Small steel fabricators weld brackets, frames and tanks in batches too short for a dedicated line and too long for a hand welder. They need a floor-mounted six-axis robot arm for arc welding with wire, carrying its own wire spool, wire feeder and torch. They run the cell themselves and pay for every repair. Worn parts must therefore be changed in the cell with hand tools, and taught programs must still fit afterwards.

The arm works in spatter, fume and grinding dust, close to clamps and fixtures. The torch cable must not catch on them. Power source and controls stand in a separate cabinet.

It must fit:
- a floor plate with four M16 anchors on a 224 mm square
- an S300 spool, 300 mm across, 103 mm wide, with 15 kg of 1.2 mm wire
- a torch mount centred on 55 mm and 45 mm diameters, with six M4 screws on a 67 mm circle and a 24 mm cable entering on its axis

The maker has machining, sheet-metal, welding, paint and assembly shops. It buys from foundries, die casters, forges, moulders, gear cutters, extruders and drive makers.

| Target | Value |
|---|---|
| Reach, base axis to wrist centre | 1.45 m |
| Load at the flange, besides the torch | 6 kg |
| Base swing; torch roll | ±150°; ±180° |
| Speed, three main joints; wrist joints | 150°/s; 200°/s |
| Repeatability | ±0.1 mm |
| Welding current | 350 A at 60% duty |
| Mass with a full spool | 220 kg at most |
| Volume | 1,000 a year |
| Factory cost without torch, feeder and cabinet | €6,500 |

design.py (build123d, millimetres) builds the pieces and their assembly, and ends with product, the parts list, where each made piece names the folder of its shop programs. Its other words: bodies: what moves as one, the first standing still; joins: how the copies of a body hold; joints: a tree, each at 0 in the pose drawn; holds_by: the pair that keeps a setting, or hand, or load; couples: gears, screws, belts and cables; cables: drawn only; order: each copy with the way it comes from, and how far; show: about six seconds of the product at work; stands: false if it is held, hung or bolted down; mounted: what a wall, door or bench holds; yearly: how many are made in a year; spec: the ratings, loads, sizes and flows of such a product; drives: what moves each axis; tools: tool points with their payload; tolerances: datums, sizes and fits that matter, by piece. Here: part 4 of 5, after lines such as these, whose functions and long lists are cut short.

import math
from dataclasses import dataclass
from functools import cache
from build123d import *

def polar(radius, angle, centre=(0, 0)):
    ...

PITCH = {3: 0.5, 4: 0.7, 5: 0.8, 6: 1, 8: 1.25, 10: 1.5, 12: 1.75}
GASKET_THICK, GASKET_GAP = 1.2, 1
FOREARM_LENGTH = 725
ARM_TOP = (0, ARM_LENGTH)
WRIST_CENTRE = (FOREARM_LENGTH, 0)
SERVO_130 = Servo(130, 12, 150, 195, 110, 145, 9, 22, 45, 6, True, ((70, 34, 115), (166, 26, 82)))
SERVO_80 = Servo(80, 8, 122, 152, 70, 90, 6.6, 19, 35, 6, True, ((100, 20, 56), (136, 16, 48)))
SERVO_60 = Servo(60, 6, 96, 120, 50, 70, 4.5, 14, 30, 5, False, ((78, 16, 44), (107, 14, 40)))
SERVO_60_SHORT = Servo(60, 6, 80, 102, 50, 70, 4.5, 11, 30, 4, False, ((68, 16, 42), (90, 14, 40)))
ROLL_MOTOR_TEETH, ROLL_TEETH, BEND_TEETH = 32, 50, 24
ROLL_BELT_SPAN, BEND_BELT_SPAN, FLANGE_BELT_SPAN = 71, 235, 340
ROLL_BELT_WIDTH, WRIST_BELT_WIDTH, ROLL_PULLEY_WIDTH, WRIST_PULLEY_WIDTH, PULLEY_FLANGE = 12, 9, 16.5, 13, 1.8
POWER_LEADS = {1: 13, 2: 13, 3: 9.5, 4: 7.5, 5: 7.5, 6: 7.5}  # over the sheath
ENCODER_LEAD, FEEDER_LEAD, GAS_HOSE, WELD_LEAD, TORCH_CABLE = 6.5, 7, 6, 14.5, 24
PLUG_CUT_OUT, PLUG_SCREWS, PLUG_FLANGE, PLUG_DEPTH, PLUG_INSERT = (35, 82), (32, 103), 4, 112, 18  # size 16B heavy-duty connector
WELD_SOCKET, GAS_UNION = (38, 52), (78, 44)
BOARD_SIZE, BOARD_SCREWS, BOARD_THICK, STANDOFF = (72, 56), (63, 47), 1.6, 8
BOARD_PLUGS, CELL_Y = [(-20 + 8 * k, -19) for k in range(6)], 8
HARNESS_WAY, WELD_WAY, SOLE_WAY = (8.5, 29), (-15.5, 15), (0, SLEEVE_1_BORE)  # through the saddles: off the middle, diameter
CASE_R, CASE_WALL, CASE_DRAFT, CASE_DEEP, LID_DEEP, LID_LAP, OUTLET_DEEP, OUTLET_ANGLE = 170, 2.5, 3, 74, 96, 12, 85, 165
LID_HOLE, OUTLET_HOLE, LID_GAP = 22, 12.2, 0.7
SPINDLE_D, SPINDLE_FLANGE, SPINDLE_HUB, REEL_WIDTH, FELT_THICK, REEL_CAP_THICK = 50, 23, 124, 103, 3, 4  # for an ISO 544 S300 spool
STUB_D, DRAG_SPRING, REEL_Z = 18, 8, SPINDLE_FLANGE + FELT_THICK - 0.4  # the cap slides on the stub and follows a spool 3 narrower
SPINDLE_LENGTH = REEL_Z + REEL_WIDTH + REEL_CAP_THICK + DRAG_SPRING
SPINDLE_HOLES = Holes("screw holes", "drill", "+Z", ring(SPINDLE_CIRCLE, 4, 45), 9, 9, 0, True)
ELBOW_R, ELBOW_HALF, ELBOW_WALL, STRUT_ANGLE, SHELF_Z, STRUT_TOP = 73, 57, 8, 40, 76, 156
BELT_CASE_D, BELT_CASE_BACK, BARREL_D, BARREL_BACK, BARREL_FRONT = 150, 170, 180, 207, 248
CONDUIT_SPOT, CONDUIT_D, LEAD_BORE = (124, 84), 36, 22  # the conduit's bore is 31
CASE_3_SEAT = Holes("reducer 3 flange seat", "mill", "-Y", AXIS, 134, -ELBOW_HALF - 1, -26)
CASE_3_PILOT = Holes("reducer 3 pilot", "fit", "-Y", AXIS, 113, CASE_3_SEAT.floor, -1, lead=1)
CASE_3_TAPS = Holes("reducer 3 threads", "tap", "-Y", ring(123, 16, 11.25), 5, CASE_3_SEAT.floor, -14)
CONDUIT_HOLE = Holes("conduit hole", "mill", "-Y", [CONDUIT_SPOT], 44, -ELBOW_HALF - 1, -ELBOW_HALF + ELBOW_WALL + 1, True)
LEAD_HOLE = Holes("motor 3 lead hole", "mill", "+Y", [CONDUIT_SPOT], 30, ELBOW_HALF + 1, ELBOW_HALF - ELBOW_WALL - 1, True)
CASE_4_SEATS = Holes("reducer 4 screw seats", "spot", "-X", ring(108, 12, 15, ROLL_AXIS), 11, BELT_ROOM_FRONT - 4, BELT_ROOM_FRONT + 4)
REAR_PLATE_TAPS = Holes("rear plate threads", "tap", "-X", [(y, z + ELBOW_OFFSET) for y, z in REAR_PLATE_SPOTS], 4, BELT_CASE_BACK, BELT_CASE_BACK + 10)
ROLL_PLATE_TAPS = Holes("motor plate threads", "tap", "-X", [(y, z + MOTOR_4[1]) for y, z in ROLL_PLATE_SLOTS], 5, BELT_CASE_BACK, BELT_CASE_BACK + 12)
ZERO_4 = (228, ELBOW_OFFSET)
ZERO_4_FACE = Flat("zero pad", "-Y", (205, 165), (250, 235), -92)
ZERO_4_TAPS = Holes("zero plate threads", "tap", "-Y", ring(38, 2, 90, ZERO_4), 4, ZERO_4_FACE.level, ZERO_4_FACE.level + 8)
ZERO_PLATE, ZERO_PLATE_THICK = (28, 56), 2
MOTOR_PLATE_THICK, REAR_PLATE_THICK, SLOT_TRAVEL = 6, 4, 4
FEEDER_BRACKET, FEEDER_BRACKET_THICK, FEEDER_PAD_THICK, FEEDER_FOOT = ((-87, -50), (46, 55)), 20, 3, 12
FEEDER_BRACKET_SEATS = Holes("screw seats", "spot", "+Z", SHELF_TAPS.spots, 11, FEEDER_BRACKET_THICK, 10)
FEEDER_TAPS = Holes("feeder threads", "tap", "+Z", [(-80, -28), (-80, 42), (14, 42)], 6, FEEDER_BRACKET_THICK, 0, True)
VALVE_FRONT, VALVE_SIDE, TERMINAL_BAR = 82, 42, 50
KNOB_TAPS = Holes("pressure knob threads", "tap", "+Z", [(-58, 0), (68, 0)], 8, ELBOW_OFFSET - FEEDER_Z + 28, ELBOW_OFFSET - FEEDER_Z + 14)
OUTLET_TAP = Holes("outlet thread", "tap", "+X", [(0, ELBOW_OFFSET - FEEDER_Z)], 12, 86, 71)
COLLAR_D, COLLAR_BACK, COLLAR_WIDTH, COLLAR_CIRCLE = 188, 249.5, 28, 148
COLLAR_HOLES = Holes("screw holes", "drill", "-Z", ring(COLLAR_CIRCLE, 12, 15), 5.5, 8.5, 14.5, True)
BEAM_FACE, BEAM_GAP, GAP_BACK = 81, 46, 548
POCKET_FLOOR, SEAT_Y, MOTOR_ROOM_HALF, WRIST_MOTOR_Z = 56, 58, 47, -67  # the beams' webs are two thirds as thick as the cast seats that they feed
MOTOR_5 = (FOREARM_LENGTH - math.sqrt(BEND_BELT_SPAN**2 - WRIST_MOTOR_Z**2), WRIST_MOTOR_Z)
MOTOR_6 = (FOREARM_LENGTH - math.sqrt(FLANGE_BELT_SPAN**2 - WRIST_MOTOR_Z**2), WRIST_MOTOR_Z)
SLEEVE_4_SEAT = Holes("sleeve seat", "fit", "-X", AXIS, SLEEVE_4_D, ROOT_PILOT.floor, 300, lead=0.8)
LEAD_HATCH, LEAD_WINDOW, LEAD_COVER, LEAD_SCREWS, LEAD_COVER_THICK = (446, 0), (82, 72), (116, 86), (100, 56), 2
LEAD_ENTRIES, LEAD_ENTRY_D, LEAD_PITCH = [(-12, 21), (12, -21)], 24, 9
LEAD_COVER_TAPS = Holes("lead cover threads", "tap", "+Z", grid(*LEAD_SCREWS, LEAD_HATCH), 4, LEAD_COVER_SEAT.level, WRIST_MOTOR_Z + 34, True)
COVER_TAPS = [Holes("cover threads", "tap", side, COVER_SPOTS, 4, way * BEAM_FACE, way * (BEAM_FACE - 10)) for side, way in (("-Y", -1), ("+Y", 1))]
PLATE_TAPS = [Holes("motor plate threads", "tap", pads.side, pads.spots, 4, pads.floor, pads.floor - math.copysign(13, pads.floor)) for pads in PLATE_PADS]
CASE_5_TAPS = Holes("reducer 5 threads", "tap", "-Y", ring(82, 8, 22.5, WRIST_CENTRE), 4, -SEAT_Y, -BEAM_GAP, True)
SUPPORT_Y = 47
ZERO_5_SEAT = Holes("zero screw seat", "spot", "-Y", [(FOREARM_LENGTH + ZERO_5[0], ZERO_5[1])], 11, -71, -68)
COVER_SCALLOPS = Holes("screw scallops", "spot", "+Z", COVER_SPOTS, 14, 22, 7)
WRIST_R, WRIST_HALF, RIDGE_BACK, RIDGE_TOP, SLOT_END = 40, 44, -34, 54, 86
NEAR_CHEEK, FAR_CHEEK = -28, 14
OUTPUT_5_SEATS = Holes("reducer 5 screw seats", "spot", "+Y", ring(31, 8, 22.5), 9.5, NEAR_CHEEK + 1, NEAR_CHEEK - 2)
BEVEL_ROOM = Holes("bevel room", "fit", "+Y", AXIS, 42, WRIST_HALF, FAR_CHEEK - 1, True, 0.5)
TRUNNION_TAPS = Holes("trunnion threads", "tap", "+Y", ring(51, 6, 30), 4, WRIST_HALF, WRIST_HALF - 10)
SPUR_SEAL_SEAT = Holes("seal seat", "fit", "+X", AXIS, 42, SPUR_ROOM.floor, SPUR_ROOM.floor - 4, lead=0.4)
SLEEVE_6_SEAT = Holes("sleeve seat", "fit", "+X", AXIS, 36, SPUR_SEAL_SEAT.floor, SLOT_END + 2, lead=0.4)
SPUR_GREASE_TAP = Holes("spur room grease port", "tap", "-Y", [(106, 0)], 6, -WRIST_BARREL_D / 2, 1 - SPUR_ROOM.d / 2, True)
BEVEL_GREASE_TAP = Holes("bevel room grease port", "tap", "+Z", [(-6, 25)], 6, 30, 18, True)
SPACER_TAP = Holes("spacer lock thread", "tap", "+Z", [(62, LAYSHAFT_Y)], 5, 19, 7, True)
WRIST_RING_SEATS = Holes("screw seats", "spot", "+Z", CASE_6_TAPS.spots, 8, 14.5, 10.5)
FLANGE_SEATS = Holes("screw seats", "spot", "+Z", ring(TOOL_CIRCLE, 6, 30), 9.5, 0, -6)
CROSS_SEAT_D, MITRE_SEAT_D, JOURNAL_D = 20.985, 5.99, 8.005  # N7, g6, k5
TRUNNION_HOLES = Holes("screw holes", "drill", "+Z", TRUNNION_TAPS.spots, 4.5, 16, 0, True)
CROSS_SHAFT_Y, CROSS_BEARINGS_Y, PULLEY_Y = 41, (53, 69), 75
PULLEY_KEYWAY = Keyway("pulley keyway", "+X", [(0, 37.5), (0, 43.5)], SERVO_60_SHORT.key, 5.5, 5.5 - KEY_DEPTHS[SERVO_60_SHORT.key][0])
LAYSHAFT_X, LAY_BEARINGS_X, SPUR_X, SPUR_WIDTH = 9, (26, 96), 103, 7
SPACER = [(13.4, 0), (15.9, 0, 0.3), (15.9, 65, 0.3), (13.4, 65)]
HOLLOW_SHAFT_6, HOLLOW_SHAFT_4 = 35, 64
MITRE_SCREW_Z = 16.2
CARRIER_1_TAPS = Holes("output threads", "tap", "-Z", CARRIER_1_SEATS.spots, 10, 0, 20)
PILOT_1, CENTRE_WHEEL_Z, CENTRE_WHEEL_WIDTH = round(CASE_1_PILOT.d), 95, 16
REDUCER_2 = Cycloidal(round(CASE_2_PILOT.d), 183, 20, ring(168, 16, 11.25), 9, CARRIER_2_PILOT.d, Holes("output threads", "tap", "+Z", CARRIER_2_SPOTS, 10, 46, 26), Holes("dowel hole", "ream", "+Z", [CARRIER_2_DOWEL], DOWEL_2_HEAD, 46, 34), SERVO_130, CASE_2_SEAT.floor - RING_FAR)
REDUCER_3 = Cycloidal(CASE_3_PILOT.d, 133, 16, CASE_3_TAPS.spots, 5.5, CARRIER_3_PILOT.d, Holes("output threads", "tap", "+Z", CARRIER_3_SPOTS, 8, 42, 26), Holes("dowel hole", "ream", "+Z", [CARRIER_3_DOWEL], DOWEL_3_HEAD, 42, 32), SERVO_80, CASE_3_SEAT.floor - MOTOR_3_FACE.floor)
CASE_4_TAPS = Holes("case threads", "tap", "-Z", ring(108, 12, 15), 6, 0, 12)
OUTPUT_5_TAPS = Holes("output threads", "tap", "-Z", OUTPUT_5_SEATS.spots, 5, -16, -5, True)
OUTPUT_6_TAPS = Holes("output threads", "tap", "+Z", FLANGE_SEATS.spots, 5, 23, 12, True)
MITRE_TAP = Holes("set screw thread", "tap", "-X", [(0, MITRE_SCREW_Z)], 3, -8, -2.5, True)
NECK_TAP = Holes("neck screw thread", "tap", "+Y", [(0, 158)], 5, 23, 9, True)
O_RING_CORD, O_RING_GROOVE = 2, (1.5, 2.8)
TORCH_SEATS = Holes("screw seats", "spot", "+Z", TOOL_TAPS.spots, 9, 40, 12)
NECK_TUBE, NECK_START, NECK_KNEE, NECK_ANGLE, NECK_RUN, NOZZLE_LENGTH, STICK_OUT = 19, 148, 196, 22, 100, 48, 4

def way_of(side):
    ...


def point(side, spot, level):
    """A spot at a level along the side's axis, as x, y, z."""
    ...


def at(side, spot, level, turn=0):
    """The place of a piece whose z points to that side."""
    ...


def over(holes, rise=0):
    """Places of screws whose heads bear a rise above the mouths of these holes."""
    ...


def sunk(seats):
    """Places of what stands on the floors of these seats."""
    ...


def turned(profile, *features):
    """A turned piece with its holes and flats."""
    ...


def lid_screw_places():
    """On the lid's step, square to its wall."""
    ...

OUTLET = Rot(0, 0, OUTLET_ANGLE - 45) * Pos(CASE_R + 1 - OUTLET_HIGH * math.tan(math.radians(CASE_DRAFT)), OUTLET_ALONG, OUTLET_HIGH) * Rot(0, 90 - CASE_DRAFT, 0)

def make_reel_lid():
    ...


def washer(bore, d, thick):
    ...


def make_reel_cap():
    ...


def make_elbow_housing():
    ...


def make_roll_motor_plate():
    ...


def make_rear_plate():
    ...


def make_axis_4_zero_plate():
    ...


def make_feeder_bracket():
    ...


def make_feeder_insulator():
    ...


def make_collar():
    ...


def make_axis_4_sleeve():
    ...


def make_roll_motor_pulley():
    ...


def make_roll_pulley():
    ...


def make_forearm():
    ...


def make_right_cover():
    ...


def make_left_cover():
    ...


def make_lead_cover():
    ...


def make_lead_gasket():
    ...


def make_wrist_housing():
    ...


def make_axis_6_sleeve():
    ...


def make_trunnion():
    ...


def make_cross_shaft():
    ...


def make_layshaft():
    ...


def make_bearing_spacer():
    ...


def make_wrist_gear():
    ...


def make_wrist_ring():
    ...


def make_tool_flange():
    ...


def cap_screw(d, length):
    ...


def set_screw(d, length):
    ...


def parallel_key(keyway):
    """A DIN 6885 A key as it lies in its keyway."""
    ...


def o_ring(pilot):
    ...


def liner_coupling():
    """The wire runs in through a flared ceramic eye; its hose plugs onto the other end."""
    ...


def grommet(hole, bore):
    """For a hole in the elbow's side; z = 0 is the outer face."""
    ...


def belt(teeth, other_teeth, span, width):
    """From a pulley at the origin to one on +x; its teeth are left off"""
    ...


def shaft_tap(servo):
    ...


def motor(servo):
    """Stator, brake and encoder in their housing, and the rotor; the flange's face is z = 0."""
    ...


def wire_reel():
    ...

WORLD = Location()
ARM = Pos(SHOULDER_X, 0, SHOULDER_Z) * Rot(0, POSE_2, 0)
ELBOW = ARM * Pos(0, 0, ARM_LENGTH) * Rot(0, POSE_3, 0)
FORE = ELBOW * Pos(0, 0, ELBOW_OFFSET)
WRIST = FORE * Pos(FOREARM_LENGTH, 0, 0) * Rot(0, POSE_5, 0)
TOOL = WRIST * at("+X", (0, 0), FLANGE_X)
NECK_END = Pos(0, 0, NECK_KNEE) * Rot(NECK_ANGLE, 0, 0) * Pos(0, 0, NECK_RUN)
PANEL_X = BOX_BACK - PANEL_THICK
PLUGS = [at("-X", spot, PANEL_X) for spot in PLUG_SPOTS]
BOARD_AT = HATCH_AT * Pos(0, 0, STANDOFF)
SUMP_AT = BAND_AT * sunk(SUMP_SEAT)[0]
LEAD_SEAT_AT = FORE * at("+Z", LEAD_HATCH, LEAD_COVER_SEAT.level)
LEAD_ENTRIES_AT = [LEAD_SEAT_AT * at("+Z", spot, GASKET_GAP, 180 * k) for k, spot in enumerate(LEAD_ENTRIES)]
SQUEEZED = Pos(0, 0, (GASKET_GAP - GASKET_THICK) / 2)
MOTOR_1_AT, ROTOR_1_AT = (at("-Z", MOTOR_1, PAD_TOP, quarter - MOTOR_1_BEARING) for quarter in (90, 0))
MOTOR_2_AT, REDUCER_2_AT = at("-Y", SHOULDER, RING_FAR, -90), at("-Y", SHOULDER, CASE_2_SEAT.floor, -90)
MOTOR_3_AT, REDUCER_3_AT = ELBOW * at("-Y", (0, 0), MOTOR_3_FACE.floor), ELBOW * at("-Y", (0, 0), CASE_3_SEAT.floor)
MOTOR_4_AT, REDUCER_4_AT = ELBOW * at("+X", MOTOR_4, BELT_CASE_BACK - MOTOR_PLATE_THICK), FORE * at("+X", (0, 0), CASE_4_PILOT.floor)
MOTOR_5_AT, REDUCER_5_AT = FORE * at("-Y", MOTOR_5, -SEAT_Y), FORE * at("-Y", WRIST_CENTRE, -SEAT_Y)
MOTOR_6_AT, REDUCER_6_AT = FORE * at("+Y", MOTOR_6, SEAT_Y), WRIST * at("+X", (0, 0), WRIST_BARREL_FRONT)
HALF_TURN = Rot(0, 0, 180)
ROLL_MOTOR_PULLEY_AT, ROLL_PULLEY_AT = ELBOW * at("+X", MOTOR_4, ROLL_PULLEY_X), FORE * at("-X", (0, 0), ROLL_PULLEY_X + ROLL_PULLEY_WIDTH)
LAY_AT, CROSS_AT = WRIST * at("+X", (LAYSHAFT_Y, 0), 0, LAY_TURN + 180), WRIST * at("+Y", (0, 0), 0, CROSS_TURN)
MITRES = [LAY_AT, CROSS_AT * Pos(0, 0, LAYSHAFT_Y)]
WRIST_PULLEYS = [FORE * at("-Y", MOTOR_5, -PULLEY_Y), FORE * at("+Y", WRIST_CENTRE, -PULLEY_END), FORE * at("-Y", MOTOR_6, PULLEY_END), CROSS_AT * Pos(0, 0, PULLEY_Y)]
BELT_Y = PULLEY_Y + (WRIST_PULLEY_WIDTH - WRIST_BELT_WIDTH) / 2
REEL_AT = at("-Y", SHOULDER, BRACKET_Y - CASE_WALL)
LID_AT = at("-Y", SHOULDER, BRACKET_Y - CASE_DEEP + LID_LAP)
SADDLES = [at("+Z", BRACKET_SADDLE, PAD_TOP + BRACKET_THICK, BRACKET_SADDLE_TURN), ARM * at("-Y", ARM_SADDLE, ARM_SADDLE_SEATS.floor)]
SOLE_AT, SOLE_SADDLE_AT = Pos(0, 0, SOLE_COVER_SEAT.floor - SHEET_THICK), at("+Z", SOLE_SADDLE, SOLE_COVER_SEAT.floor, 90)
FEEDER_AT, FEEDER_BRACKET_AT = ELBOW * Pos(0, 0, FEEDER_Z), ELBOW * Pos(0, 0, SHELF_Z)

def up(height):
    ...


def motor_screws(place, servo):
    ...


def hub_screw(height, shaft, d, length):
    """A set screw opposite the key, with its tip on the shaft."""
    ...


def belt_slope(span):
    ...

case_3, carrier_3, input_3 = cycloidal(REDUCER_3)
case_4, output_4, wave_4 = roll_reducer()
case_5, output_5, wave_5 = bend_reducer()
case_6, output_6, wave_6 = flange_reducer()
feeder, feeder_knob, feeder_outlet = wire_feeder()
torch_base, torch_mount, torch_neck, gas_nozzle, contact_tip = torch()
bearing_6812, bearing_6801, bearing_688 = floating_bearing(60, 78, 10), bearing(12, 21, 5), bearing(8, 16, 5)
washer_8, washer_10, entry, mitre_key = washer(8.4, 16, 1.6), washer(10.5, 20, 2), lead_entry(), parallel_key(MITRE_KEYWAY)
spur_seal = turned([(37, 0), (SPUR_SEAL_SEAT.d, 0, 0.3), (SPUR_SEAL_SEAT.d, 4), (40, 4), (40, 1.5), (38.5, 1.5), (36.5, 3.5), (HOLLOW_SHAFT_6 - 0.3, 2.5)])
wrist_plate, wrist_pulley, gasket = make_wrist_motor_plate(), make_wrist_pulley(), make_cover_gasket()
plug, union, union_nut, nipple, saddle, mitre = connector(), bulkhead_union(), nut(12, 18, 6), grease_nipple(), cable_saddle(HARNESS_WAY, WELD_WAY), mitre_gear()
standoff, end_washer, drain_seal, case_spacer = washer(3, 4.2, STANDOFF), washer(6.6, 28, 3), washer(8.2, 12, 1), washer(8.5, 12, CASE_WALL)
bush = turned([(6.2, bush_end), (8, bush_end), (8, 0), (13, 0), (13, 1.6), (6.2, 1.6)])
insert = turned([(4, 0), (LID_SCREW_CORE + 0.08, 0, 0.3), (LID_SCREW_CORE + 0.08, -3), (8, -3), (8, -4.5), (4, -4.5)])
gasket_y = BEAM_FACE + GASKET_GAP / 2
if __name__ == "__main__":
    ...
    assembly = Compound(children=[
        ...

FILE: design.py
        *[REEL_AT * place * cap_screw(8, 20) for place in over(SPINDLE_HOLES)],  # Spindle screw
        *[REEL_AT * Pos(*spot, -CASE_WALL) * case_spacer for spot in SPINDLE_HOLES.spots],  # Case spacer
        REEL_AT * up(SPINDLE_FLANGE) * washer(SPINDLE_D + 1, 68, FELT_THICK),  # Drag washer-1
        REEL_AT * up(REEL_Z) * wire_reel(),  # Wire reel-1
        REEL_AT * up(REEL_Z + REEL_WIDTH) * make_reel_cap(),  # Reel cap-1
        REEL_AT * up(SPINDLE_LENGTH - DRAG_SPRING) * washer(19, 25, DRAG_SPRING),  # Drag spring-1
        REEL_AT * up(SPINDLE_LENGTH) * end_washer,  # Shaft end washer-2
        REEL_AT * up(SPINDLE_LENGTH + 3) * cap_screw(6, 16),  # Reel cap screw-1
        LID_AT * make_reel_lid(),  # Reel lid-1
        *[LID_AT * place * up(-CASE_WALL - LID_GAP) * insert for place in lid_screw_places()],  # Case insert
        *[LID_AT * place * cap_screw(4, 8) for place in lid_screw_places()],  # Lid screw
        LID_AT * OUTLET * liner_coupling(),  # Wire outlet-1
        LID_AT * OUTLET * at("-Z", (0, 0), -CASE_WALL) * union_nut,  # Union nut-2

        ELBOW * make_elbow_housing(),  # Elbow housing-1
        REDUCER_3_AT * case_3,  # Reducer 3 case-1
        ARM * at("-Y", ARM_TOP, CASE_3_SEAT.floor) * carrier_3,  # Reducer 3 carrier-1
        REDUCER_3_AT * input_3,  # Reducer 3 input gear-1
        REDUCER_3_AT * up(-8) * o_ring(REDUCER_3.pilot),  # Reducer 3 O-ring-1
        *[ELBOW * place * cap_screw(5, 25) for place in over(CASE_3_TAPS, REDUCER_3.thick)],  # Case 3 screw
        MOTOR_3_AT * motor(SERVO_80)[0],  # Motor 3 stator-1
        MOTOR_3_AT * motor(SERVO_80)[1],  # Motor 3 rotor-1
        MOTOR_3_AT * up(2.6) * o_ring(SERVO_80.pilot),  # Motor 3 O-ring-1
        *[place * cap_screw(6, 20) for place in motor_screws(MOTOR_3_AT, SERVO_80)],  # Motor 3 screw
        ELBOW * at("-Y", ZERO_4, ZERO_4_FACE.level) * make_axis_4_zero_plate(),  # Axis 4 zero plate-1
        *[ELBOW * place * cap_screw(4, 8) for place in over(ZERO_4_TAPS, ZERO_PLATE_THICK)],  # Axis 4 zero plate screw

        REDUCER_4_AT * case_4,  # Reducer 4 case-1
        REDUCER_4_AT * output_4,  # Reducer 4 flexspline-1
        REDUCER_4_AT * wave_4,  # Reducer 4 wave generator-1
        *[ELBOW * place * cap_screw(6, 25) for place in sunk(CASE_4_SEATS)],  # Case 4 screw
        ROLL_PULLEY_AT * make_roll_pulley(),  # Roll pulley-1
        ROLL_PULLEY_AT * hub_screw(ROLL_PULLEY_WIDTH / 2, HOLLOW_SHAFT_4, 4, 5),  # Roll pulley set screw-1
        MOTOR_4_AT * motor(SERVO_60)[0],  # Motor 4 stator-1
        MOTOR_4_AT * motor(SERVO_60)[1],  # Motor 4 rotor-1
        MOTOR_4_AT * make_roll_motor_plate(),  # Roll motor plate-1
        *[ELBOW * place * cap_screw(5, 16) for place in over(ROLL_PLATE_TAPS, MOTOR_PLATE_THICK)],  # Roll plate screw
        ROLL_MOTOR_PULLEY_AT * make_roll_motor_pulley(),  # Roll motor pulley-1
        ROLL_MOTOR_PULLEY_AT * at("+Z", (0, 0), (ROLL_PULLEY_WIDTH - ROLL_BELT_WIDTH) / 2, 90) * belt(ROLL_MOTOR_TEETH, ROLL_TEETH, ROLL_BELT_SPAN, ROLL_BELT_WIDTH),  # Axis 4 belt-1
        FORE * at("+X", (0, 0), BELT_CASE_BACK - REAR_PLATE_THICK) * make_rear_plate(),  # Rear plate-1
        *[ELBOW * place * cap_screw(4, 12) for place in over(REAR_PLATE_TAPS, REAR_PLATE_THICK)],  # Rear plate screw
        ELBOW * at("-Y", CONDUIT_SPOT, -ELBOW_HALF) * grommet(CONDUIT_HOLE.d, CONDUIT_D),  # Conduit grommet-1
        ELBOW * at("+Y", CONDUIT_SPOT, ELBOW_HALF) * grommet(LEAD_HOLE.d, LEAD_BORE),  # Lead grommet-1
        FEEDER_BRACKET_AT * make_feeder_bracket(),  # Feeder bracket-1
        *[FEEDER_BRACKET_AT * place * cap_screw(6, 20) for place in sunk(FEEDER_BRACKET_SEATS)],  # Feeder bracket screw
        FEEDER_BRACKET_AT * up(FEEDER_BRACKET_THICK) * make_feeder_insulator(),  # Feeder insulator-1
        FEEDER_AT * feeder,  # Wire feeder-1
        *[FEEDER_AT * place * feeder_knob for place in over(KNOB_TAPS)],  # Feeder knob
        FEEDER_AT * feeder_outlet,  # Feeder outlet-1
        *[FEEDER_AT * Pos(*spot, FEEDER_FOOT) * bush for spot in FEEDER_TAPS.spots],  # Insulating bush
        *[FEEDER_AT * Pos(*spot, FEEDER_FOOT + 1.6) * cap_screw(6, 30) for spot in FEEDER_TAPS.spots],  # Feeder screw

        FORE * make_forearm(),  # Forearm-1
        FORE * at("+X", (0, 0), COLLAR_BACK) * make_collar(),  # Collar-1
        *[FORE * at("+X", (0, 0), COLLAR_BACK) * place * cap_screw(5, 35) for place in over(COLLAR_HOLES)],  # Collar screw
        FORE * sunk(SLEEVE_4_SEAT)[0] * make_axis_4_sleeve(),  # Axis 4 sleeve-1
        MOTOR_5_AT * HALF_TURN * motor(SERVO_60_SHORT)[0],  # Motor 5 stator-1
        MOTOR_5_AT * motor(SERVO_60_SHORT)[1],  # Motor 5 rotor-1
        MOTOR_6_AT * motor(SERVO_60_SHORT)[0],  # Motor 6 stator-1
        MOTOR_6_AT * motor(SERVO_60_SHORT)[1],  # Motor 6 rotor-1
        *[place * cap_screw(4, 12) for seat in (MOTOR_4_AT, MOTOR_5_AT, MOTOR_6_AT) for place in motor_screws(seat, SERVO_60)],  # Small motor screw
        *[place * wrist_plate for place in (MOTOR_5_AT, MOTOR_6_AT * HALF_TURN)],  # Wrist motor plate
        *[FORE * place * cap_screw(4, 16) for taps in PLATE_TAPS for place in over(taps, MOTOR_PLATE_THICK)],  # Wrist plate screw
        *[place * wrist_pulley for place in WRIST_PULLEYS],  # Wrist pulley
        *[place * hub_screw(WRIST_PULLEY_WIDTH / 2, SERVO_60_SHORT.shaft, 4, 10) for place in WRIST_PULLEYS],  # Pulley set screw
        ROLL_MOTOR_PULLEY_AT * hub_screw(ROLL_PULLEY_WIDTH / 2, SERVO_60.shaft, 4, 10),  # Pulley set screw-5
        FORE * at("-Y", MOTOR_5, -BELT_Y, belt_slope(BEND_BELT_SPAN)) * belt(BEND_TEETH, BEND_TEETH, BEND_BELT_SPAN, WRIST_BELT_WIDTH),  # Axis 5 belt-1
        FORE * at("+Y", MOTOR_6, BELT_Y, -belt_slope(FLANGE_BELT_SPAN)) * belt(BEND_TEETH, BEND_TEETH, FLANGE_BELT_SPAN, WRIST_BELT_WIDTH),  # Axis 6 belt-1
        *[FORE * at("-Y", (0, 0), way * gasket_y + GASKET_THICK / 2) * gasket for way in (-1, 1)],  # Cover gasket
        FORE * at("-Y", (0, 0), -BEAM_FACE - GASKET_GAP) * make_right_cover(),  # Right cover-1
        FORE * at("-Y", (0, 0), BEAM_FACE + GASKET_GAP) * make_left_cover(),  # Left cover-1
        *[FORE * place * cap_screw(4, 16) for taps in COVER_TAPS for place in over(taps, GASKET_GAP + COVER_SCALLOPS.floor)],  # Cover screw
        LEAD_SEAT_AT * SQUEEZED * make_lead_gasket(),  # Lead gasket-1
        LEAD_SEAT_AT * up(GASKET_GAP) * make_lead_cover(),  # Lead cover-1
        *[place * entry for place in LEAD_ENTRIES_AT],  # Wrist lead grommet
        *[FORE * place * cap_screw(4, 12) for place in over(LEAD_COVER_TAPS, GASKET_GAP + LEAD_COVER_THICK)],  # Lead cover screw

        WRIST * make_wrist_housing(),  # Wrist housing-1
        REDUCER_5_AT * case_5,  # Reducer 5 case-1
        WRIST * at("-Y", (0, 0), -SEAT_Y) * output_5,  # Reducer 5 flexspline-1
        REDUCER_5_AT * wave_5,  # Reducer 5 wave generator-1
        *[FORE * place * cap_screw(4, 16) for place in over(CASE_5_TAPS, 8)],  # Case 5 screw
        *[WRIST * place * cap_screw(5, 20) for place in sunk(OUTPUT_5_SEATS)],  # Output 5 screw
        FORE * sunk(ZERO_5_SEAT)[0] * cap_screw(5, 10),  # Axis 5 zero screw-1
        WRIST * at("+Y", (0, 0), FAR_CHEEK + 0.5) * turned([(0, 0), (BEVEL_ROOM.d, 0, 0.3), (BEVEL_ROOM.d, 4), (39, 4), (39, 1.5), (0, 1.5)]),  # Bevel room seal-1
        WRIST * at("+Y", (0, 0), WRIST_HALF) * make_trunnion(),  # Trunnion-1

        *[WRIST * place * cap_screw(4, 25) for place in over(TRUNNION_TAPS, TRUNNION_HOLES.mouth)],  # Trunnion screw
        FORE * at("+Y", WRIST_CENTRE, SUPPORT_Y) * bearing_6812[0],  # Support bearing inner ring-1
        FORE * at("+Y", WRIST_CENTRE, SUPPORT_Y) * bearing_6812[1],  # Support bearing outer ring-1
        CROSS_AT * up(CROSS_SHAFT_Y) * make_cross_shaft(),  # Cross shaft-1
        *[CROSS_AT * up(level) * bearing_6801[0] for level in CROSS_BEARINGS_Y],  # Cross bearing inner ring
        *[CROSS_AT * up(level) * bearing_6801[1] for level in CROSS_BEARINGS_Y],  # Cross bearing outer ring
        *[place * mitre for place in MITRES],  # Mitre gear
        *[place * hub_screw(MITRE_SCREW_Z, MITRE_SEAT_D, 3, 5) for place in MITRES],  # Mitre set screw
        *[place * mitre_key for place in (LAY_AT * up(LAYSHAFT_X), CROSS_AT * up(CROSS_SHAFT_Y))],  # Mitre key
        CROSS_AT * up(CROSS_SHAFT_Y) * parallel_key(PULLEY_KEYWAY),  # Pulley key-1
        LAY_AT * up(LAYSHAFT_X) * make_layshaft(),  # Layshaft-1
        *[LAY_AT * up(level) * bearing_688[0] for level in LAY_BEARINGS_X],  # Layshaft bearing inner ring
        *[LAY_AT * up(level) * bearing_688[1] for level in LAY_BEARINGS_X],  # Layshaft bearing outer ring
        LAY_AT * up(LAY_BEARINGS_X[0] + 5) * make_bearing_spacer(),  # Bearing spacer-1
        WRIST * at("+Z", SPACER_TAP.spots[0], SPACER[1][0] / 2 + 10) * set_screw(5, 10),  # Spacer set screw-1
        WRIST * sunk(SLEEVE_6_SEAT)[0] * make_axis_6_sleeve(),  # Axis 6 sleeve-1
        WRIST * sunk(SPUR_SEAL_SEAT)[0] * spur_seal,  # Spur room seal-1
        *[WRIST * over(port, -1)[0] * set_screw(6, 8) for port in (SPUR_GREASE_TAP, BEVEL_GREASE_TAP)],  # Grease plug
        WRIST * at("+X", (0, 0), SPUR_X + 0.3) * make_wrist_gear(),  # Wrist gear-1
        REDUCER_6_AT * case_6,  # Reducer 6 case-1
        REDUCER_6_AT * output_6,  # Reducer 6 flexspline-1
        REDUCER_6_AT * wave_6,  # Reducer 6 wave generator-1
        REDUCER_6_AT * up(0.5) * make_wrist_ring(),  # Wrist ring-1
        *[REDUCER_6_AT * up(0.5) * place * cap_screw(4, 20) for place in sunk(WRIST_RING_SEATS)],  # Wrist ring screw
        TOOL * make_tool_flange(),  # Tool flange-1
        *[TOOL * place * cap_screw(5, 16) for place in sunk(FLANGE_SEATS)],  # Flange screw
        TOOL * torch_base,  # Torch insulator-1
        TOOL * torch_mount,  # Torch mount-1
        *[TOOL * place * cap_screw(4, 20) for place in sunk(TORCH_SEATS)],  # Torch screw
        TOOL * torch_neck,  # Torch neck-1
        TOOL * at("+Y", NECK_TAP.spots[0], NECK_TUBE / 2 + 16) * set_screw(5, 16),  # Neck set screw-1
        TOOL * NECK_END * contact_tip,  # Contact tip-1
        TOOL * NECK_END * gas_nozzle,  # Gas nozzle-1
    ])


# ======== Harness
def xyz(frame, place=(0, 0, 0)):
    return [round(v, 3) for v in (frame * Pos(*place)).position]


def heading(frame, direction):
    """A direction of a frame, given as a vector or a side."""
    if isinstance(direction, str):
        direction = point(direction, (0, 0), way_of(direction))
    return [round(v, 6) for v in ((frame * Pos(*direction)).position - frame.position).normalized()]


def via(body, frame, place, direction):
    return [body, xyz(frame, place), heading(frame, direction)]


def along(spot, bundle):
    """One lead's way through the harness, at its own spot in the bundle."""
    across, before, points = Vector(0, 1, 0), Vector(1, 0, 0), []
    for body, middle, direction in bundle:
        ahead = Vector(direction)
        across, before = across - (before + ahead) * (across.dot(ahead) / (1 + before.dot(ahead))), ahead
        points.append([body, [round(v, 2) for v in Vector(middle) + across * spot[0] + ahead.cross(across) * spot[1]], direction])
    return points


def clamped(body, saddle, way, direction):
    return via(body, saddle, (way[0], 0, way[1] / 2), direction)


# All leads: tunnel, saddle, axis 1 sleeve
BASE_RUN = [
    via("base", WORLD, (-160, 0, 70), (1, 0, -0.35)),
    clamped("base", SOLE_SADDLE_AT, SOLE_WAY, "-Y"),
    via("base", WORLD, (0, 0, 96), "+Z"),
    via("turret", WORLD, (0, 0, 324), "+Z"),
]
# The arm's harness, 28 across: saddle, shoulder loop, saddle, arm, conduit, elbow
TRUNK = [
    *along(polar(8.5, -120), BASE_RUN),
    via("turret", WORLD, (-12, -35, 388), (-0.55, -0.75, 0.35)),
    via("turret", WORLD, (-43, -94, 371), (-0.1, -0.75, -0.65)),
    clamped("turret", SADDLES[0], HARNESS_WAY, "-Y"),
    via("turret", WORLD, (49, -161, 355), (0.9, 0, 0.4)),
    via("turret", WORLD, (112, -150, 410), (0.5, 0.2, 0.85)),
    via("turret", WORLD, (129, -136, 492), (-0.05, 0.1, 1)),
    clamped("lower arm", SADDLES[1], HARNESS_WAY, "+Y"),
    via("lower arm", ARM, (14, -142, 220), "+Z"),
    via("lower arm", ARM, (2, -146, 430), "+Z"),
    via("lower arm", ARM, (8, -152, 560), (0.15, -0.05, 1)),
    via("lower arm", ARM, (47, -159, 671), (0.6, -0.1, 0.8)),
    via("elbow", ELBOW, (94, -152, 119), (1, 0.5, 0.05)),
    via("elbow", ELBOW, (131, -99, 97), (0, 0.8, -0.5)),
    via("elbow", ELBOW, (CONDUIT_SPOT[0], -ELBOW_HALF, CONDUIT_SPOT[1]), "+Y"),
    via("elbow", ELBOW, (CONDUIT_SPOT[0], ELBOW_WALL + 2 - ELBOW_HALF, CONDUIT_SPOT[1]), "+Y"),
]
CONDUIT_START = 12
# The welding cable gives off 25 W a metre: from the turret on it runs by itself in the air, and behind the conduit to the feeder
WELD_RUN = [
    via("base", at("+X", WELD_SOCKET, PANEL_X), (0, 0, 30), "+Z"),
    *along(polar(15.5, 115), BASE_RUN)[1:],
    via("turret", WORLD, (-46, -45, 383), (-0.6, -0.8, 0.2)),
    via("turret", WORLD, (-69, -111, 361), (0.15, -0.8, -0.55)),
    clamped("turret", SADDLES[0], WELD_WAY, "-Y"),
    via("turret", WORLD, (37, -186, 346), (0.95, -0.05, 0.35)),
    via("turret", WORLD, (101, -179, 405), (0.35, 0.25, 0.9)),
    via("turret", WORLD, (104, -146, 488), (-0.15, 0.4, 0.9)),
    clamped("lower arm", SADDLES[1], WELD_WAY, "+Y"),
    via("lower arm", ARM, (-26, -118, 220), "+Z"),
    via("lower arm", ARM, (-22, -116, 430), "+Z"),
    via("lower arm", ARM, (-10, -120, 560), (0.1, -0.05, 1)),
    via("lower arm", ARM, (18, -130, 665), (0.5, -0.05, 0.85)),
    via("elbow", ELBOW, (72, -114, 122), (1, 0.6, 0.3)),
    via("elbow", ELBOW, (102, -70, 140), (0.3, 1, 0.5)),
    via("elbow", FORE, (108, -40, -5), "+Z"),
]
TORCH_BOW = (FOREARM_LENGTH - 180, 0, 37)
# The wrist motors' leads lie in a service loop under motor 4, and rise beside it to the axis 4 sleeve
WRIST_LOOP = [via("elbow", ELBOW, place, direction) for place, direction in (
    ((136, 6, 58), (0.3, 1, 0)), ((146, 39.5, 92), "+Z"), ((130, 39.5, 156), (-0.1, 0, 1)))]


def contact(plug, number):
    return via("base", PLUGS[plug], (8 - 16 * (number % 2), 9 * number - 34, -PLUG_INSERT), "-Z")


def in_trunk(number):
    """Nine leads lie round the power lead of motor 3."""
    return along(polar(10.3, 40 * number - 140) if number else (0, 0), TRUNK)


def motor_lead(axis, plug):
    """The power and brake lead (plug 0) or the encoder lead (plug 1) of a motor."""
    body, place, servo = {
        1: ("turret", MOTOR_1_AT, SERVO_130), 2: ("turret", MOTOR_2_AT, SERVO_130), 3: ("elbow", MOTOR_3_AT, SERVO_80),
        4: ("elbow", MOTOR_4_AT, SERVO_60), 5: ("forearm", MOTOR_5_AT * HALF_TURN, SERVO_60_SHORT), 6: ("forearm", MOTOR_6_AT, SERVO_60_SHORT),
    }[axis]
    behind, _, high = servo.plugs[plug]
    k = 2 * ((axis - 1) % 2) + plug
    if axis <= 2:
        way = along(polar(19.5 if plug else 16.3, 62 - 32 * k), BASE_RUN) + [via(body, WORLD, (11 * k, 60, 370), (0.2 + 0.15 * k, 1, -0.1))]
        if axis == 1:
            way += [via(body, place, (112, 62 + 12 * plug, -48), "+X"), via(body, place, (145, 30 + 14 * plug, -62 - 50 * plug), (-0.2 * plug, -1 + 0.4 * plug, -0.2 - 0.8 * plug))]
        else:
            way += [via(body, WORLD, (62 + 8 * plug, 106 + 18 * plug, 350), (1, 0.3, -0.1))]
    else:
        way = in_trunk(2 * axis - 6 + plug)
    if axis in (3, 4):
        x, z = polar(6, 90 * k + 225, CONDUIT_SPOT)
        way += [via(body, ELBOW, (x, y, z), "+Y") for y in (ELBOW_HALF - ELBOW_WALL - 2, ELBOW_HALF + 3)]
        way += [via(body, ELBOW, (112, 100 + 26 * plug, 34), (-0.6, 0.4, -0.7)) if axis == 3 else via(body, ELBOW, (112 - 16 * plug, 88 + 6 * plug, 106), (-0.7, 0, 0.7))]
    if axis >= 5:
        entry = LEAD_ENTRIES_AT[axis - 5]
        first, last = 36 - 24 * k, 36 - 24 * k - 132 * (axis - 5)
        way += along(polar(5, 90 * k + 45), WRIST_LOOP)
        way += [via("elbow", FORE, (160, *polar(18.5, first)), "+X")]
        way += [via(body, FORE, (240, *polar(18.5, (first + last) / 2)), (250, *polar(last - first, (first + last) / 2 + 90)))]
        way += [via(body, FORE, (320, *polar(18.5, last)), "+X")]
        aside, ahead = (plug - 0.5) * LEAD_PITCH, 1 if axis == 5 else -1
        way += [via(body, entry, (-26 * ahead, aside, 30), (ahead, 0, 0)), via(body, entry, (0, aside, 4), "-Z"), via(body, entry, (0, aside, -14), "-Z")]
    through = [contact(plug, axis), *way, via(body, place, (high, 0, -behind), "-X")]
    return {"d": ENCODER_LEAD if plug else POWER_LEADS[axis], "finish": "dark grey rubber", "through": through}


def supply_lead(d, start, way, x, high):
    """Gas or feeder control: from the connector plate, round under motor 4 and up at x to the feeder's valve block."""
    rise = [via("elbow", ELBOW, (x + 2, 8, 82), "+Y"), via("elbow", ELBOW, (x, 40, 116), "+Z"), via("elbow", FORE, (VALVE_FRONT, 36, high), "-X")]
    return {"d": d, "finish": "black rubber", "through": [start, *way, *rise]}


def battery_lead(number):
    start = via("base", BOARD_AT, (*BOARD_PLUGS[number], BOARD_THICK), "+Z")
    loop = via("base", WORLD, (-232 + 2 * number, 22, 100 - 4 * number), "-Y")
    return {"d": 2, "finish": "red plastic", "through": [start, loop, via("base", PLUGS[1], (11, 10 * number - 25, -PLUG_INSERT), "+Z")]}


# ======== Pieces, bodies and order
def threads(*features):
    """The tapped holes of a piece."""
    return [{"male": False, "d": h.d, "pitch": PITCH[h.d], "from": point(h.side, spot, h.mouth), "to": point(h.side, spot, h.floor)} for h in features for spot in h.spots]


def registers(*fits, in_line=(), within=0.02):
    """The bores of a casting that locate a reducer, motor or bearing; of two in line, finished in one set-up, the first is the datum of the second."""
    middles = [point(fit.side, fit.spots[0], (fit.mouth + fit.floor) / 2) for fit in (*in_line, *fits)]
    zones = [0.05, within][:len(in_line)] + [0.1] * len(fits)
    features = [{"at": middle, "d": fit.d, "size": "H7", "position": zone, "ra": 1.6} for fit, middle, zone in zip((*in_line, *fits), middles, zones)]
    return {"general": "ISO 2768-mK", "features": features} | ({"datums": middles[:1]} if in_line else {})


def thread(male, d, pitch, start, end, frame=WORLD):
    return {"male": male, "d": d, "pitch": pitch, "from": xyz(frame, (0, 0, start)), "to": xyz(frame, (0, 0, end))}


IRON, DUCTILE, A356, ALUMINIUM, STEEL, C45, GEAR_STEEL = "cast iron", "ductile iron", "aluminium A356", "aluminium 6061-T6", "mild steel S235", "steel C45", "case-hardening steel 16MnCr5"
GREY, ORANGE, SILVER = "#55595a paint", "#e8531c paint", "#d2d4d6 paint"
MADE = {
    "Base": (IRON, GREY), "Axis 1 sleeve": (C45, "blackened steel"), "Axis 1 zero plate": (STEEL, GREY), "Sole cover": (STEEL, GREY),
    "Connector box": (A356, GREY), "Connector plate": (STEEL, GREY), "Battery cover": (STEEL, GREY), "Battery board": ("FR4", "green plastic"),
    "Turret": (DUCTILE, ORANGE), "Turret ring": (ALUMINIUM, "aluminium"), "Axis 1 pinion": (GEAR_STEEL, "steel"),
    "Reel bracket": (STEEL, GREY), "Reel case": ("ABS", "#5f6263 plastic"), "Reel lid": ("ABS", "#5f6263 plastic"), "Reel spindle": ("acetal (POM)", "black plastic"), "Reel cap": ("acetal (POM)", "black plastic"),
    "Lower arm": (A356, SILVER), "Elbow housing": (A356, SILVER), "Axis 4 zero plate": ("stainless steel 304", "stainless steel"), "Rear plate": (ALUMINIUM, SILVER),
    "Roll motor plate": (STEEL, "zinc steel"), "Roll motor pulley": (ALUMINIUM, "aluminium"), "Roll pulley": (ALUMINIUM, "aluminium"),
    "Feeder bracket": (ALUMINIUM, "aluminium"), "Feeder insulator": ("acetal (POM)", "black plastic"),
    "Forearm": (A356, SILVER), "Collar": (ALUMINIUM, ORANGE), "Axis 4 sleeve": (ALUMINIUM, "aluminium"), "Wrist motor plate": (STEEL, "zinc steel"), "Wrist pulley": (ALUMINIUM, "aluminium"),
    "Cover gasket": ("rubber NBR", "black rubber"), "Right cover": (A356, SILVER), "Left cover": (A356, SILVER), "Lead cover": (STEEL, SILVER),
    "Wrist housing": (A356, SILVER), "Trunnion": (C45, "steel"), "Cross shaft": (C45, "steel"), "Layshaft": (GEAR_STEEL, "steel"), "Bearing spacer": (C45, "steel"), "Wrist gear": (GEAR_STEEL, "steel"),
    "Wrist ring": (ALUMINIUM, "#c8321e paint"), "Tool flange": (C45, "nickel steel"),
    "Axis 6 sleeve": (ALUMINIUM, "aluminium"), "Stop pin": ("alloy steel 42CrMo4", "blackened steel"),
    **{f"{where} gasket": ("rubber NBR", "black rubber") for where in ("Box", "Plate", "Battery", "Lead")},
}
SCREWS = {  # ISO 4762, grade 12.9: size and count. These and the set screws take thread lock, but for the lid screws and the reel cap screw, which sit in plastic; the spindle screws take 3 N m
    "Axis 1 zero plate screw": ("M8x20", 2), "Sump screw": ("M6x10", 1), "Connector box screw": ("M5x16", 4), "Connector plate screw": ("M5x16", 8), "Connector screw": ("M4x8", 8), "Earth screw": ("M5x10", 1),
    "Sole cover screw": ("M5x12", 4), "Battery cover screw": ("M4x8", 4), "Board screw": ("M3x8", 4), "Carrier 1 screw": ("M10x45", 9), "Case 1 screw": ("M10x55", 8),
    "Shaft end screw with thread lock": ("M6x16", 3), "Large motor screw": ("M8x25", 8), "Case 2 screw": ("M8x35", 16), "Carrier 2 screw": ("M10x35", 12), "Carrier 3 screw": ("M8x25", 9),
    "Drain screw": ("M8x10", 3), "Axis 3 zero screw": ("M8x10", 1), "Reel bracket screw": ("M8x20", 4), "Saddle screw": ("M5x10", 6), "Spindle screw": ("M8x20", 4),
    "Reel cap screw": ("M6x16", 1), "Lid screw": ("M4x8", 3), "Case 3 screw": ("M5x25", 16), "Motor 3 screw": ("M6x20", 4), "Axis 4 zero plate screw": ("M4x8", 2), "Case 4 screw": ("M6x25", 12),
    "Roll plate screw": ("M5x16", 4), "Rear plate screw": ("M4x12", 5), "Feeder bracket screw": ("M6x20", 4), "Feeder screw": ("M6x30", 3), "Collar screw": ("M5x35", 12),
    "Small motor screw": ("M4x12", 12), "Wrist plate screw": ("M4x16", 6), "Cover screw": ("M4x16", 16), "Case 5 screw": ("M4x16", 8), "Output 5 screw": ("M5x20", 8),
    "Axis 5 zero screw": ("M5x10", 1), "Trunnion screw": ("M4x25", 6), "Lead cover screw": ("M4x12", 4), "Wrist ring screw": ("M4x20", 8), "Flange screw": ("M5x16", 6), "Torch screw": ("M4x20", 6),
}
WASHERS = {"Case 1 washer": ("M10", 8), "Carrier 2 washer": ("M10", 12), "Carrier 3 washer": ("M8", 9)}  # ISO 7089, 300 HV: they spread the reducer screws' preload on aluminium
SERVO_NAME = "AC servo motor {}, 3000 rpm rated, 5000 rpm at most, with 24 V spring brake {} N m and 17-bit absolute encoder"
MOTORS = {  # name, grams of stator and rotor, frame
    1: (SERVO_NAME.format("130 frame 1.5 kW 4.8 N m", 8), 6000, 1800, SERVO_130), 2: (SERVO_NAME.format("130 frame 2 kW 6.4 N m", 12), 6500, 2000, SERVO_130),
    3: (SERVO_NAME.format("80 frame 1 kW 3.2 N m", 3.8), 2800, 700, SERVO_80), 4: (SERVO_NAME.format("60 frame 400 W 1.27 N m", 1.5), 1350, 300, SERVO_60),
    5: (SERVO_NAME.format("60 frame 200 W 0.64 N m", 1.3), 1050, 200, SERVO_60_SHORT), 6: (SERVO_NAME.format("60 frame 200 W 0.64 N m", 1.3), 1050, 200, SERVO_60_SHORT),
}
UNITS = {  # each part's grams, finish and tapped holes
    "hollow two-stage cycloidal reducer RV-50C, ratio 32.54, 490 N m, with angular contact main bearings": {
        "Reducer 1 case": (6200, "steel"), "Reducer 1 carrier": (8400, "steel", CARRIER_1_TAPS), "Reducer 1 centre gear": (2400, "steel")},
    "two-stage cycloidal reducer RV-60N, ratio 121, 600 N m, with angular contact main bearings and lip seal": {
        "Reducer 2 case": (3400, "steel"), "Reducer 2 carrier": (5500, "steel", REDUCER_2.taps), "Reducer 2 input gear": (180, "steel")},
    "two-stage cycloidal reducer RV-25N, ratio 107.66, 245 N m, with angular contact main bearings and lip seal": {
        "Reducer 3 case": (1500, "steel"), "Reducer 3 carrier": (2300, "steel", REDUCER_3.taps), "Reducer 3 input gear": (120, "steel")},
    "hollow strain wave reducer size 40, ratio 50, bore 55, with crossed roller bearing and seals": {
        "Reducer 4 case": (1700, "steel", CASE_4_TAPS), "Reducer 4 flexspline": (1500, "steel"), "Reducer 4 wave generator": (800, "steel")},
    "strain wave reducer size 20, ratio 80, with input shaft, crossed roller bearing and seals": {
        "Reducer 5 case": (450, "steel"), "Reducer 5 flexspline": (220, "steel", OUTPUT_5_TAPS), "Reducer 5 wave generator": (120, "steel")},
    "hollow strain wave reducer size 25, ratio 30, bore 29, with crossed roller bearing and seals": {
        "Reducer 6 case": (420, "steel"), "Reducer 6 flexspline": (390, "steel", OUTPUT_6_TAPS), "Reducer 6 wave generator": (230, "steel")},
    "four-roll wire feeder 24 V 80 W with gas valve": {"Wire feeder": (3700, "#9a9c9d paint", KNOB_TAPS, OUTLET_TAP)},
    "hollow-wrist torch mount with insulating flange": {"Torch insulator": (170, "black plastic"), "Torch mount": (650, "aluminium", NECK_TAP)},
    "ball bearing 6812-2RS 60 x 78 x 10": {f"{where} bearing {which} ring": (50, "steel") for where in ("Centre", "Support") for which in ("inner", "outer")},
}
PIECES = {
    **{name: {"folder": name.lower().replace(" ", "_"), "material": material, "finish": finish} for name, (material, finish) in MADE.items()},
    **{name: {"bought": f"ISO4762 {size}"} for name, (size, _) in SCREWS.items()},
    **{name: {"bought": f"ISO7089 {size}"} for name, (size, _) in WASHERS.items()},
    "Zero plate dowel": {"bought": "ISO2338 4x12"},
    **{f"Carrier {n} dowel": {"bought": f"shouldered diamond locating pin, {size} ground s6", "material": "hardened steel", "finish": "steel", "grams": grams} for n, size, grams in ((2, "head 10 x 11, shank 8 x 12", 10), (3, "head 8 x 9, shank 6 x 12", 5))},
    **{f"{name} key": {"bought": f"parallel key DIN 6885 A {size}", "material": C45, "finish": "steel", "grams": grams} for name, size, grams in (("Mitre", "2 x 2 x 8", 0.25), ("Pulley", "4 x 4 x 10", 1.2))},
    **{f"Motor {n} stator": {"bought": name, "finish": GREY, "grams": grams} for n, (name, grams, _, _) in MOTORS.items()},
    **{f"Motor {n} rotor": {"bought": name, "finish": "steel", "grams": grams, "threads": threads(shaft_tap(servo)) if servo.in_grease else []} for n, (name, _, grams, servo) in MOTORS.items()},
    **{name: {"bought": unit, "grams": grams, "finish": finish, "threads": threads(*taps)} for unit, parts in UNITS.items() for name, (grams, finish, *taps) in parts.items()},
    **{f"{where} bearing {which} ring": {"bought": f"BEARING {size}"} for where, size in (("Cross", 6801), ("Layshaft", 688)) for which in ("inner", "outer")},
    **{f"{name} O-ring": {"bought": f"ORING {pilot - 3}x{O_RING_CORD}"} for name, pilot in (
        ("Reducer 1", PILOT_1), ("Reducer 2", REDUCER_2.pilot), ("Reducer 3", CASE_3_PILOT.d), ("Large motor", SERVO_130.pilot), ("Motor 3", SERVO_80.pilot))},
    **{f"{name} set screw": {"bought": f"ISO4026 {size}"} for name, size in (("Roll pulley", "M4x5"), ("Pulley", "M4x10"), ("Mitre", "M3x5"), ("Spacer", "M5x10"), ("Neck", "M5x16"))},
    "Base O-ring": {"bought": "ORING 100x3"},
    "Arm O-ring": {"bought": "ORING 50x3"},
    "Turret ring O-ring": {"bought": "ORING 180x3"},
    "Grease plug": {"bought": "ISO4026 M6x8"},
    "Sump seal": {"bought": "sealing washer DIN 7603 A 6 x 10 x 1", "material": "copper", "finish": "copper", "grams": 0.4},
    "Drain seal": {"bought": "sealing washer DIN 7603 A 8 x 12 x 1", "material": "copper", "finish": "copper", "grams": 0.5},
    "Clinch nut": {"bought": "CLINCH M5"},
    "Standoff": {"bought": "STANDOFF M3x8"},
    "Union nut": {"bought": "ISO4035 M12x1.5"},
    "Case insert": {"bought": "knurled flanged press-in insert M4", "material": "brass", "finish": "brass", "grams": 1, "threads": [thread(False, 4, 0.7, 0, -4.5)]},
    "Insulating bush": {"bought": "insulating shoulder bush M6 x 14.7", "material": "phenolic laminate", "finish": "brown plastic", "grams": 0.6},
    "Earth lug": {"bought": "crimp ring terminal M5, 2.5 mm2", "material": "copper", "finish": "tin", "grams": 1.5},
    "Conduit grommet": {"bought": "cable grommet for a 44 hole, bore 36", "material": "rubber CR", "finish": "black rubber", "grams": 9},
    "Lead grommet": {"bought": "cable grommet for a 30 hole, bore 22", "material": "rubber CR", "finish": "black rubber", "grams": 9},
    "Wrist lead grommet": {"bought": "split sealing grommet for a 24 hole, bores 7.5 and 6.5", "material": "rubber NBR", "finish": "black rubber", "grams": 3},
    "Case spacer": {"bought": "compression limiter 8.5 x 12 x 2.5", "material": "steel", "finish": "zinc steel", "grams": 1},
    "Drag spring": {"bought": "crest-to-crest wave spring 19 x 25, free 16, 110 N at 8", "material": "spring steel", "finish": "steel", "grams": 6},
    "Gas union": {"bought": "bulkhead hose union M12x1.5", "material": "brass", "finish": "nickel", "grams": 35, "threads": [thread(True, 12, 1.5, 0, -14)]},
    "Wire outlet": {"bought": "wire liner quick coupling M12x1.5 with flared ceramic inlet", "material": "brass", "finish": "nickel", "grams": 50, "threads": [thread(True, 12, 1.5, 0, -12)]},
    "Shaft end washer": {"bought": "shaft end washer 6.6 x 28 x 3", "material": "steel", "finish": "blackened steel", "grams": 14},
    "Stop buffer": {"bought": "polyurethane buffer sleeve 20 x 30 x 28, 95 Shore A", "finish": "black plastic", "grams": 13},
    "Motor connector": {"bought": "heavy-duty connector size 16B, 6 poles 40 A and 36 poles 10 A, 400 V, with hood and flange gasket", "finish": "#8c8f90 paint", "grams": 520},
    "Encoder connector": {"bought": "heavy-duty connector size 16B, 40 poles 10 A 250 V, with hood and flange gasket", "finish": "#8c8f90 paint", "grams": 500},
    "Welding socket": {"bought": "insulated welding panel socket 50-70, 400 A", "finish": "black plastic", "grams": 110, "threads": [thread(True, 24, 1.5, 0, -16)]},
    "Socket nut": {"bought": "lock nut M24x1.5", "material": "brass", "finish": "brass", "grams": 16, "threads": [thread(False, 24, 1.5, 0, 6)]},
    "Turret seal": {"bought": "shaft seal 150 x 170 x 8 NBR", "material": "rubber NBR", "finish": "black rubber", "grams": 60},
    "Sleeve seal": {"bought": "shaft seal 50 x 72 x 8 NBR", "material": "rubber NBR", "finish": "black rubber", "grams": 25},
    "Spur room seal": {"bought": "shaft seal 35 x 42 x 4 NBR", "material": "rubber NBR", "finish": "black rubber", "grams": 4},
    "Bevel room seal": {"bought": "end cap seal 42 x 4 NBR", "material": "rubber NBR", "finish": "black rubber", "grams": 8},
    "Grease nipple": {"bought": "grease nipple DIN 71412 A M6", "material": "steel", "finish": "zinc steel", "grams": 3, "threads": [thread(True, 6, 1, 0, -5)]},
    "Cable saddle": {"bought": "rubber-lined twin cable saddle clamp 29 and 15", "material": "steel", "finish": "zinc steel", "grams": 30},
    "Base cable saddle": {"bought": "rubber-lined cable saddle clamp 46", "material": "steel", "finish": "zinc steel", "grams": 28},
    "Drag washer": {"bought": "felt washer 51 x 68 x 3", "material": "felt", "finish": "grey felt", "grams": 3},
    "Wire reel": {"bought": "spool S300 with 15 kg of 1.2 mm welding wire", "finish": "copper", "grams": 15700},
    "Axis 4 belt": {"bought": "toothed belt HTD 350-5M-12", "material": "rubber CR", "finish": "black rubber", "grams": 20},
    "Axis 5 belt": {"bought": "toothed belt HTD 590-5M-9", "material": "rubber CR", "finish": "black rubber", "grams": 20},
    "Axis 6 belt": {"bought": "toothed belt HTD 800-5M-9", "material": "rubber CR", "finish": "black rubber", "grams": 27},
    "Mitre gear": {"bought": "hardened mitre bevel gear, module 1, 24 teeth, bore 6 with keyway", "material": "hardened steel", "finish": "steel", "grams": 18, "threads": threads(MITRE_TAP)},
    "Feeder knob": {"bought": "feed roll pressure knob M8", "finish": "#55595a plastic", "grams": 30, "threads": [thread(True, 8, 1.25, 0, -10)]},
    "Feeder outlet": {"bought": "torch cable adapter M12 with terminal bar, 400 A", "material": "brass", "finish": "brass", "grams": 240, "threads": [thread(True, 12, 1.75, 0, -11, over(OUTLET_TAP)[0])]},
    "Torch neck": {"bought": "air-cooled torch neck 22 degrees, 350 A, with liner and diffuser", "finish": "chrome", "grams": 300, "threads": [thread(True, 14, 1, 0, 12, NECK_END), thread(False, 6, 1, 26, 17, NECK_END)]},
    "Gas nozzle": {"bought": "gas nozzle 15 x 48, M14x1", "material": "copper", "finish": "chrome", "grams": 60, "threads": [thread(False, 14, 1, 0, 12)]},
    "Contact tip": {"bought": "contact tip M6 for 1.2 mm wire", "material": "copper", "finish": "copper", "grams": 14, "threads": [thread(True, 6, 1, 26, 19)]},
}
COUNTS = {name: count for name, (_, count) in (SCREWS | WASHERS).items()} | {"Standoff": 4, "Case insert": 3, "Case spacer": 4, "Insulating bush": 3} | dict.fromkeys(
    ("Arm O-ring", "Zero plate dowel", "Grease plug", "Wrist lead grommet", "Feeder knob", "Wrist motor plate", "Cover gasket", "Cross bearing inner ring", "Cross bearing outer ring", "Layshaft bearing inner ring", "Layshaft bearing outer ring"), 2)


def copies(names):
    """ "Pin, Nut-2, Screw-5..8" as a list of copies; a name without a number stands for all of them."""
    found = []
    for name in names.split(", "):
        piece, _, numbers = name.rpartition("-")
        if name in PIECES:
            found += [f"{name}-{k + 1}" for k in range(COUNTS.get(name, 1))]
        elif ".." in numbers:
            first, last = map(int, numbers.split(".."))
            found += [f"{piece}-{k}" for k in range(first, last + 1)]
        else:
            found.append(name)
    return found


def put(frame, side, travel, *steps):
    """Steps that all come from one side."""
    return [{"put": copies(names), "from": heading(frame, side), "travel": travel} for names in steps]


def group(name, first, *steps):
    return {"group": name, "steps": [{"put": copies(first)}, *steps]}


def laid_on(names):
    return {"put": copies(names), "in_place": "wound"}


def hinge(name, on, moves, frame, side, spot=(0, 0, 0), limits=None, pose=0):
    joint = {"name": name, "type": "hinge", "on": on, "moves": moves, "at": xyz(frame, spot), "axis": heading(frame, side)}
    return joint | ({"range": [end - pose for end in limits]} if limits else {})


def geared(follows, drive, ratio, pair, **more):
    return {"follows": follows, "drive": drive, "ratio": ratio, "between": copies(pair), **more}


def drive(axis, rated, peak, speed, **more):
    return {"joint": f"axis {axis}", "by": [f"Motor {axis} stator-1", f"Motor {axis} rotor-1"], "rated": rated, "peak": peak, "speed": speed, "brake": True, **more}


def belt_motor(axis, place, plate, screws, pulley_copy, pulley_place, set_screw_copy):
    """A small motor with its plate and pulley, built on the bench."""
    steps = [*put(place, "+Z", 50, plate), *put(place, "-Z", 130, screws), *put(place, "+Z", 40, pulley_copy), *put(pulley_place, "-X", 40, set_screw_copy)]
    return group(f"motor {axis}", f"Motor {axis} stator, Motor {axis} rotor", *steps)


# The harness is pulled through before saddles, plates and covers are screwed down, and the joints are greased last
ORDER = [
    group("reducer 1", "Reducer 1 case, Reducer 1 carrier, Reducer 1 centre gear", *put(WORLD, "+Z", 100, "Centre bearing inner ring, Centre bearing outer ring", "Reducer 1 O-ring")),
    group("turret ring", "Turret ring", *put(WORLD, "+Z", 30, "Turret seal", "Turret ring O-ring"), *put(SUMP_AT, "+Z", 20, "Sump seal", "Sump screw")),
    group("turret", "Turret", *put(WORLD, "-Z", 160, "Sleeve seal", "@reducer 1", "@turret ring", "Case 1 washer", "Case 1 screw")),
    {"put": ["Base-1"]},
    *put(WORLD, "+Z", 200, "Axis 1 sleeve", "Base O-ring", "Stop pin-1", "Stop buffer-1", "@turret"),
    group("sole cover", "Sole cover", *put(WORLD, "-Z", 10, "Clinch nut-1..2"), *put(WORLD, "+Z", 60, "Base cable saddle", "Saddle screw-5..6")),
    *put(WORLD, "-Z", 210, "Carrier 1 screw", "@sole cover", "Sole cover screw"),
    *put(WORLD, "-Y", 60, "Axis 1 zero plate", "Axis 1 zero plate screw", "Zero plate dowel", "Grease nipple-1"),
    group("motor 1", "Motor 1 stator, Motor 1 rotor", *put(WORLD, "-Z", 60, "Large motor O-ring-1", "Axis 1 pinion", "Shaft end washer-1", "Shaft end screw with thread lock-1")),
    *put(WORLD, "+Z", 360, "@motor 1", "Large motor screw-1..4"),

    group("reducer 2", "Reducer 2 case, Reducer 2 carrier, Reducer 2 input gear", *put(WORLD, "+Y", 50, "Reducer 2 O-ring")),
    *put(WORLD, "-Y", 180, "@reducer 2", "Case 2 screw", "Stop pin-2", "Stop buffer-2"),
    group("motor 2", "Motor 2 stator, Motor 2 rotor", *put(WORLD, "-Y", 60, "Large motor O-ring-2")),
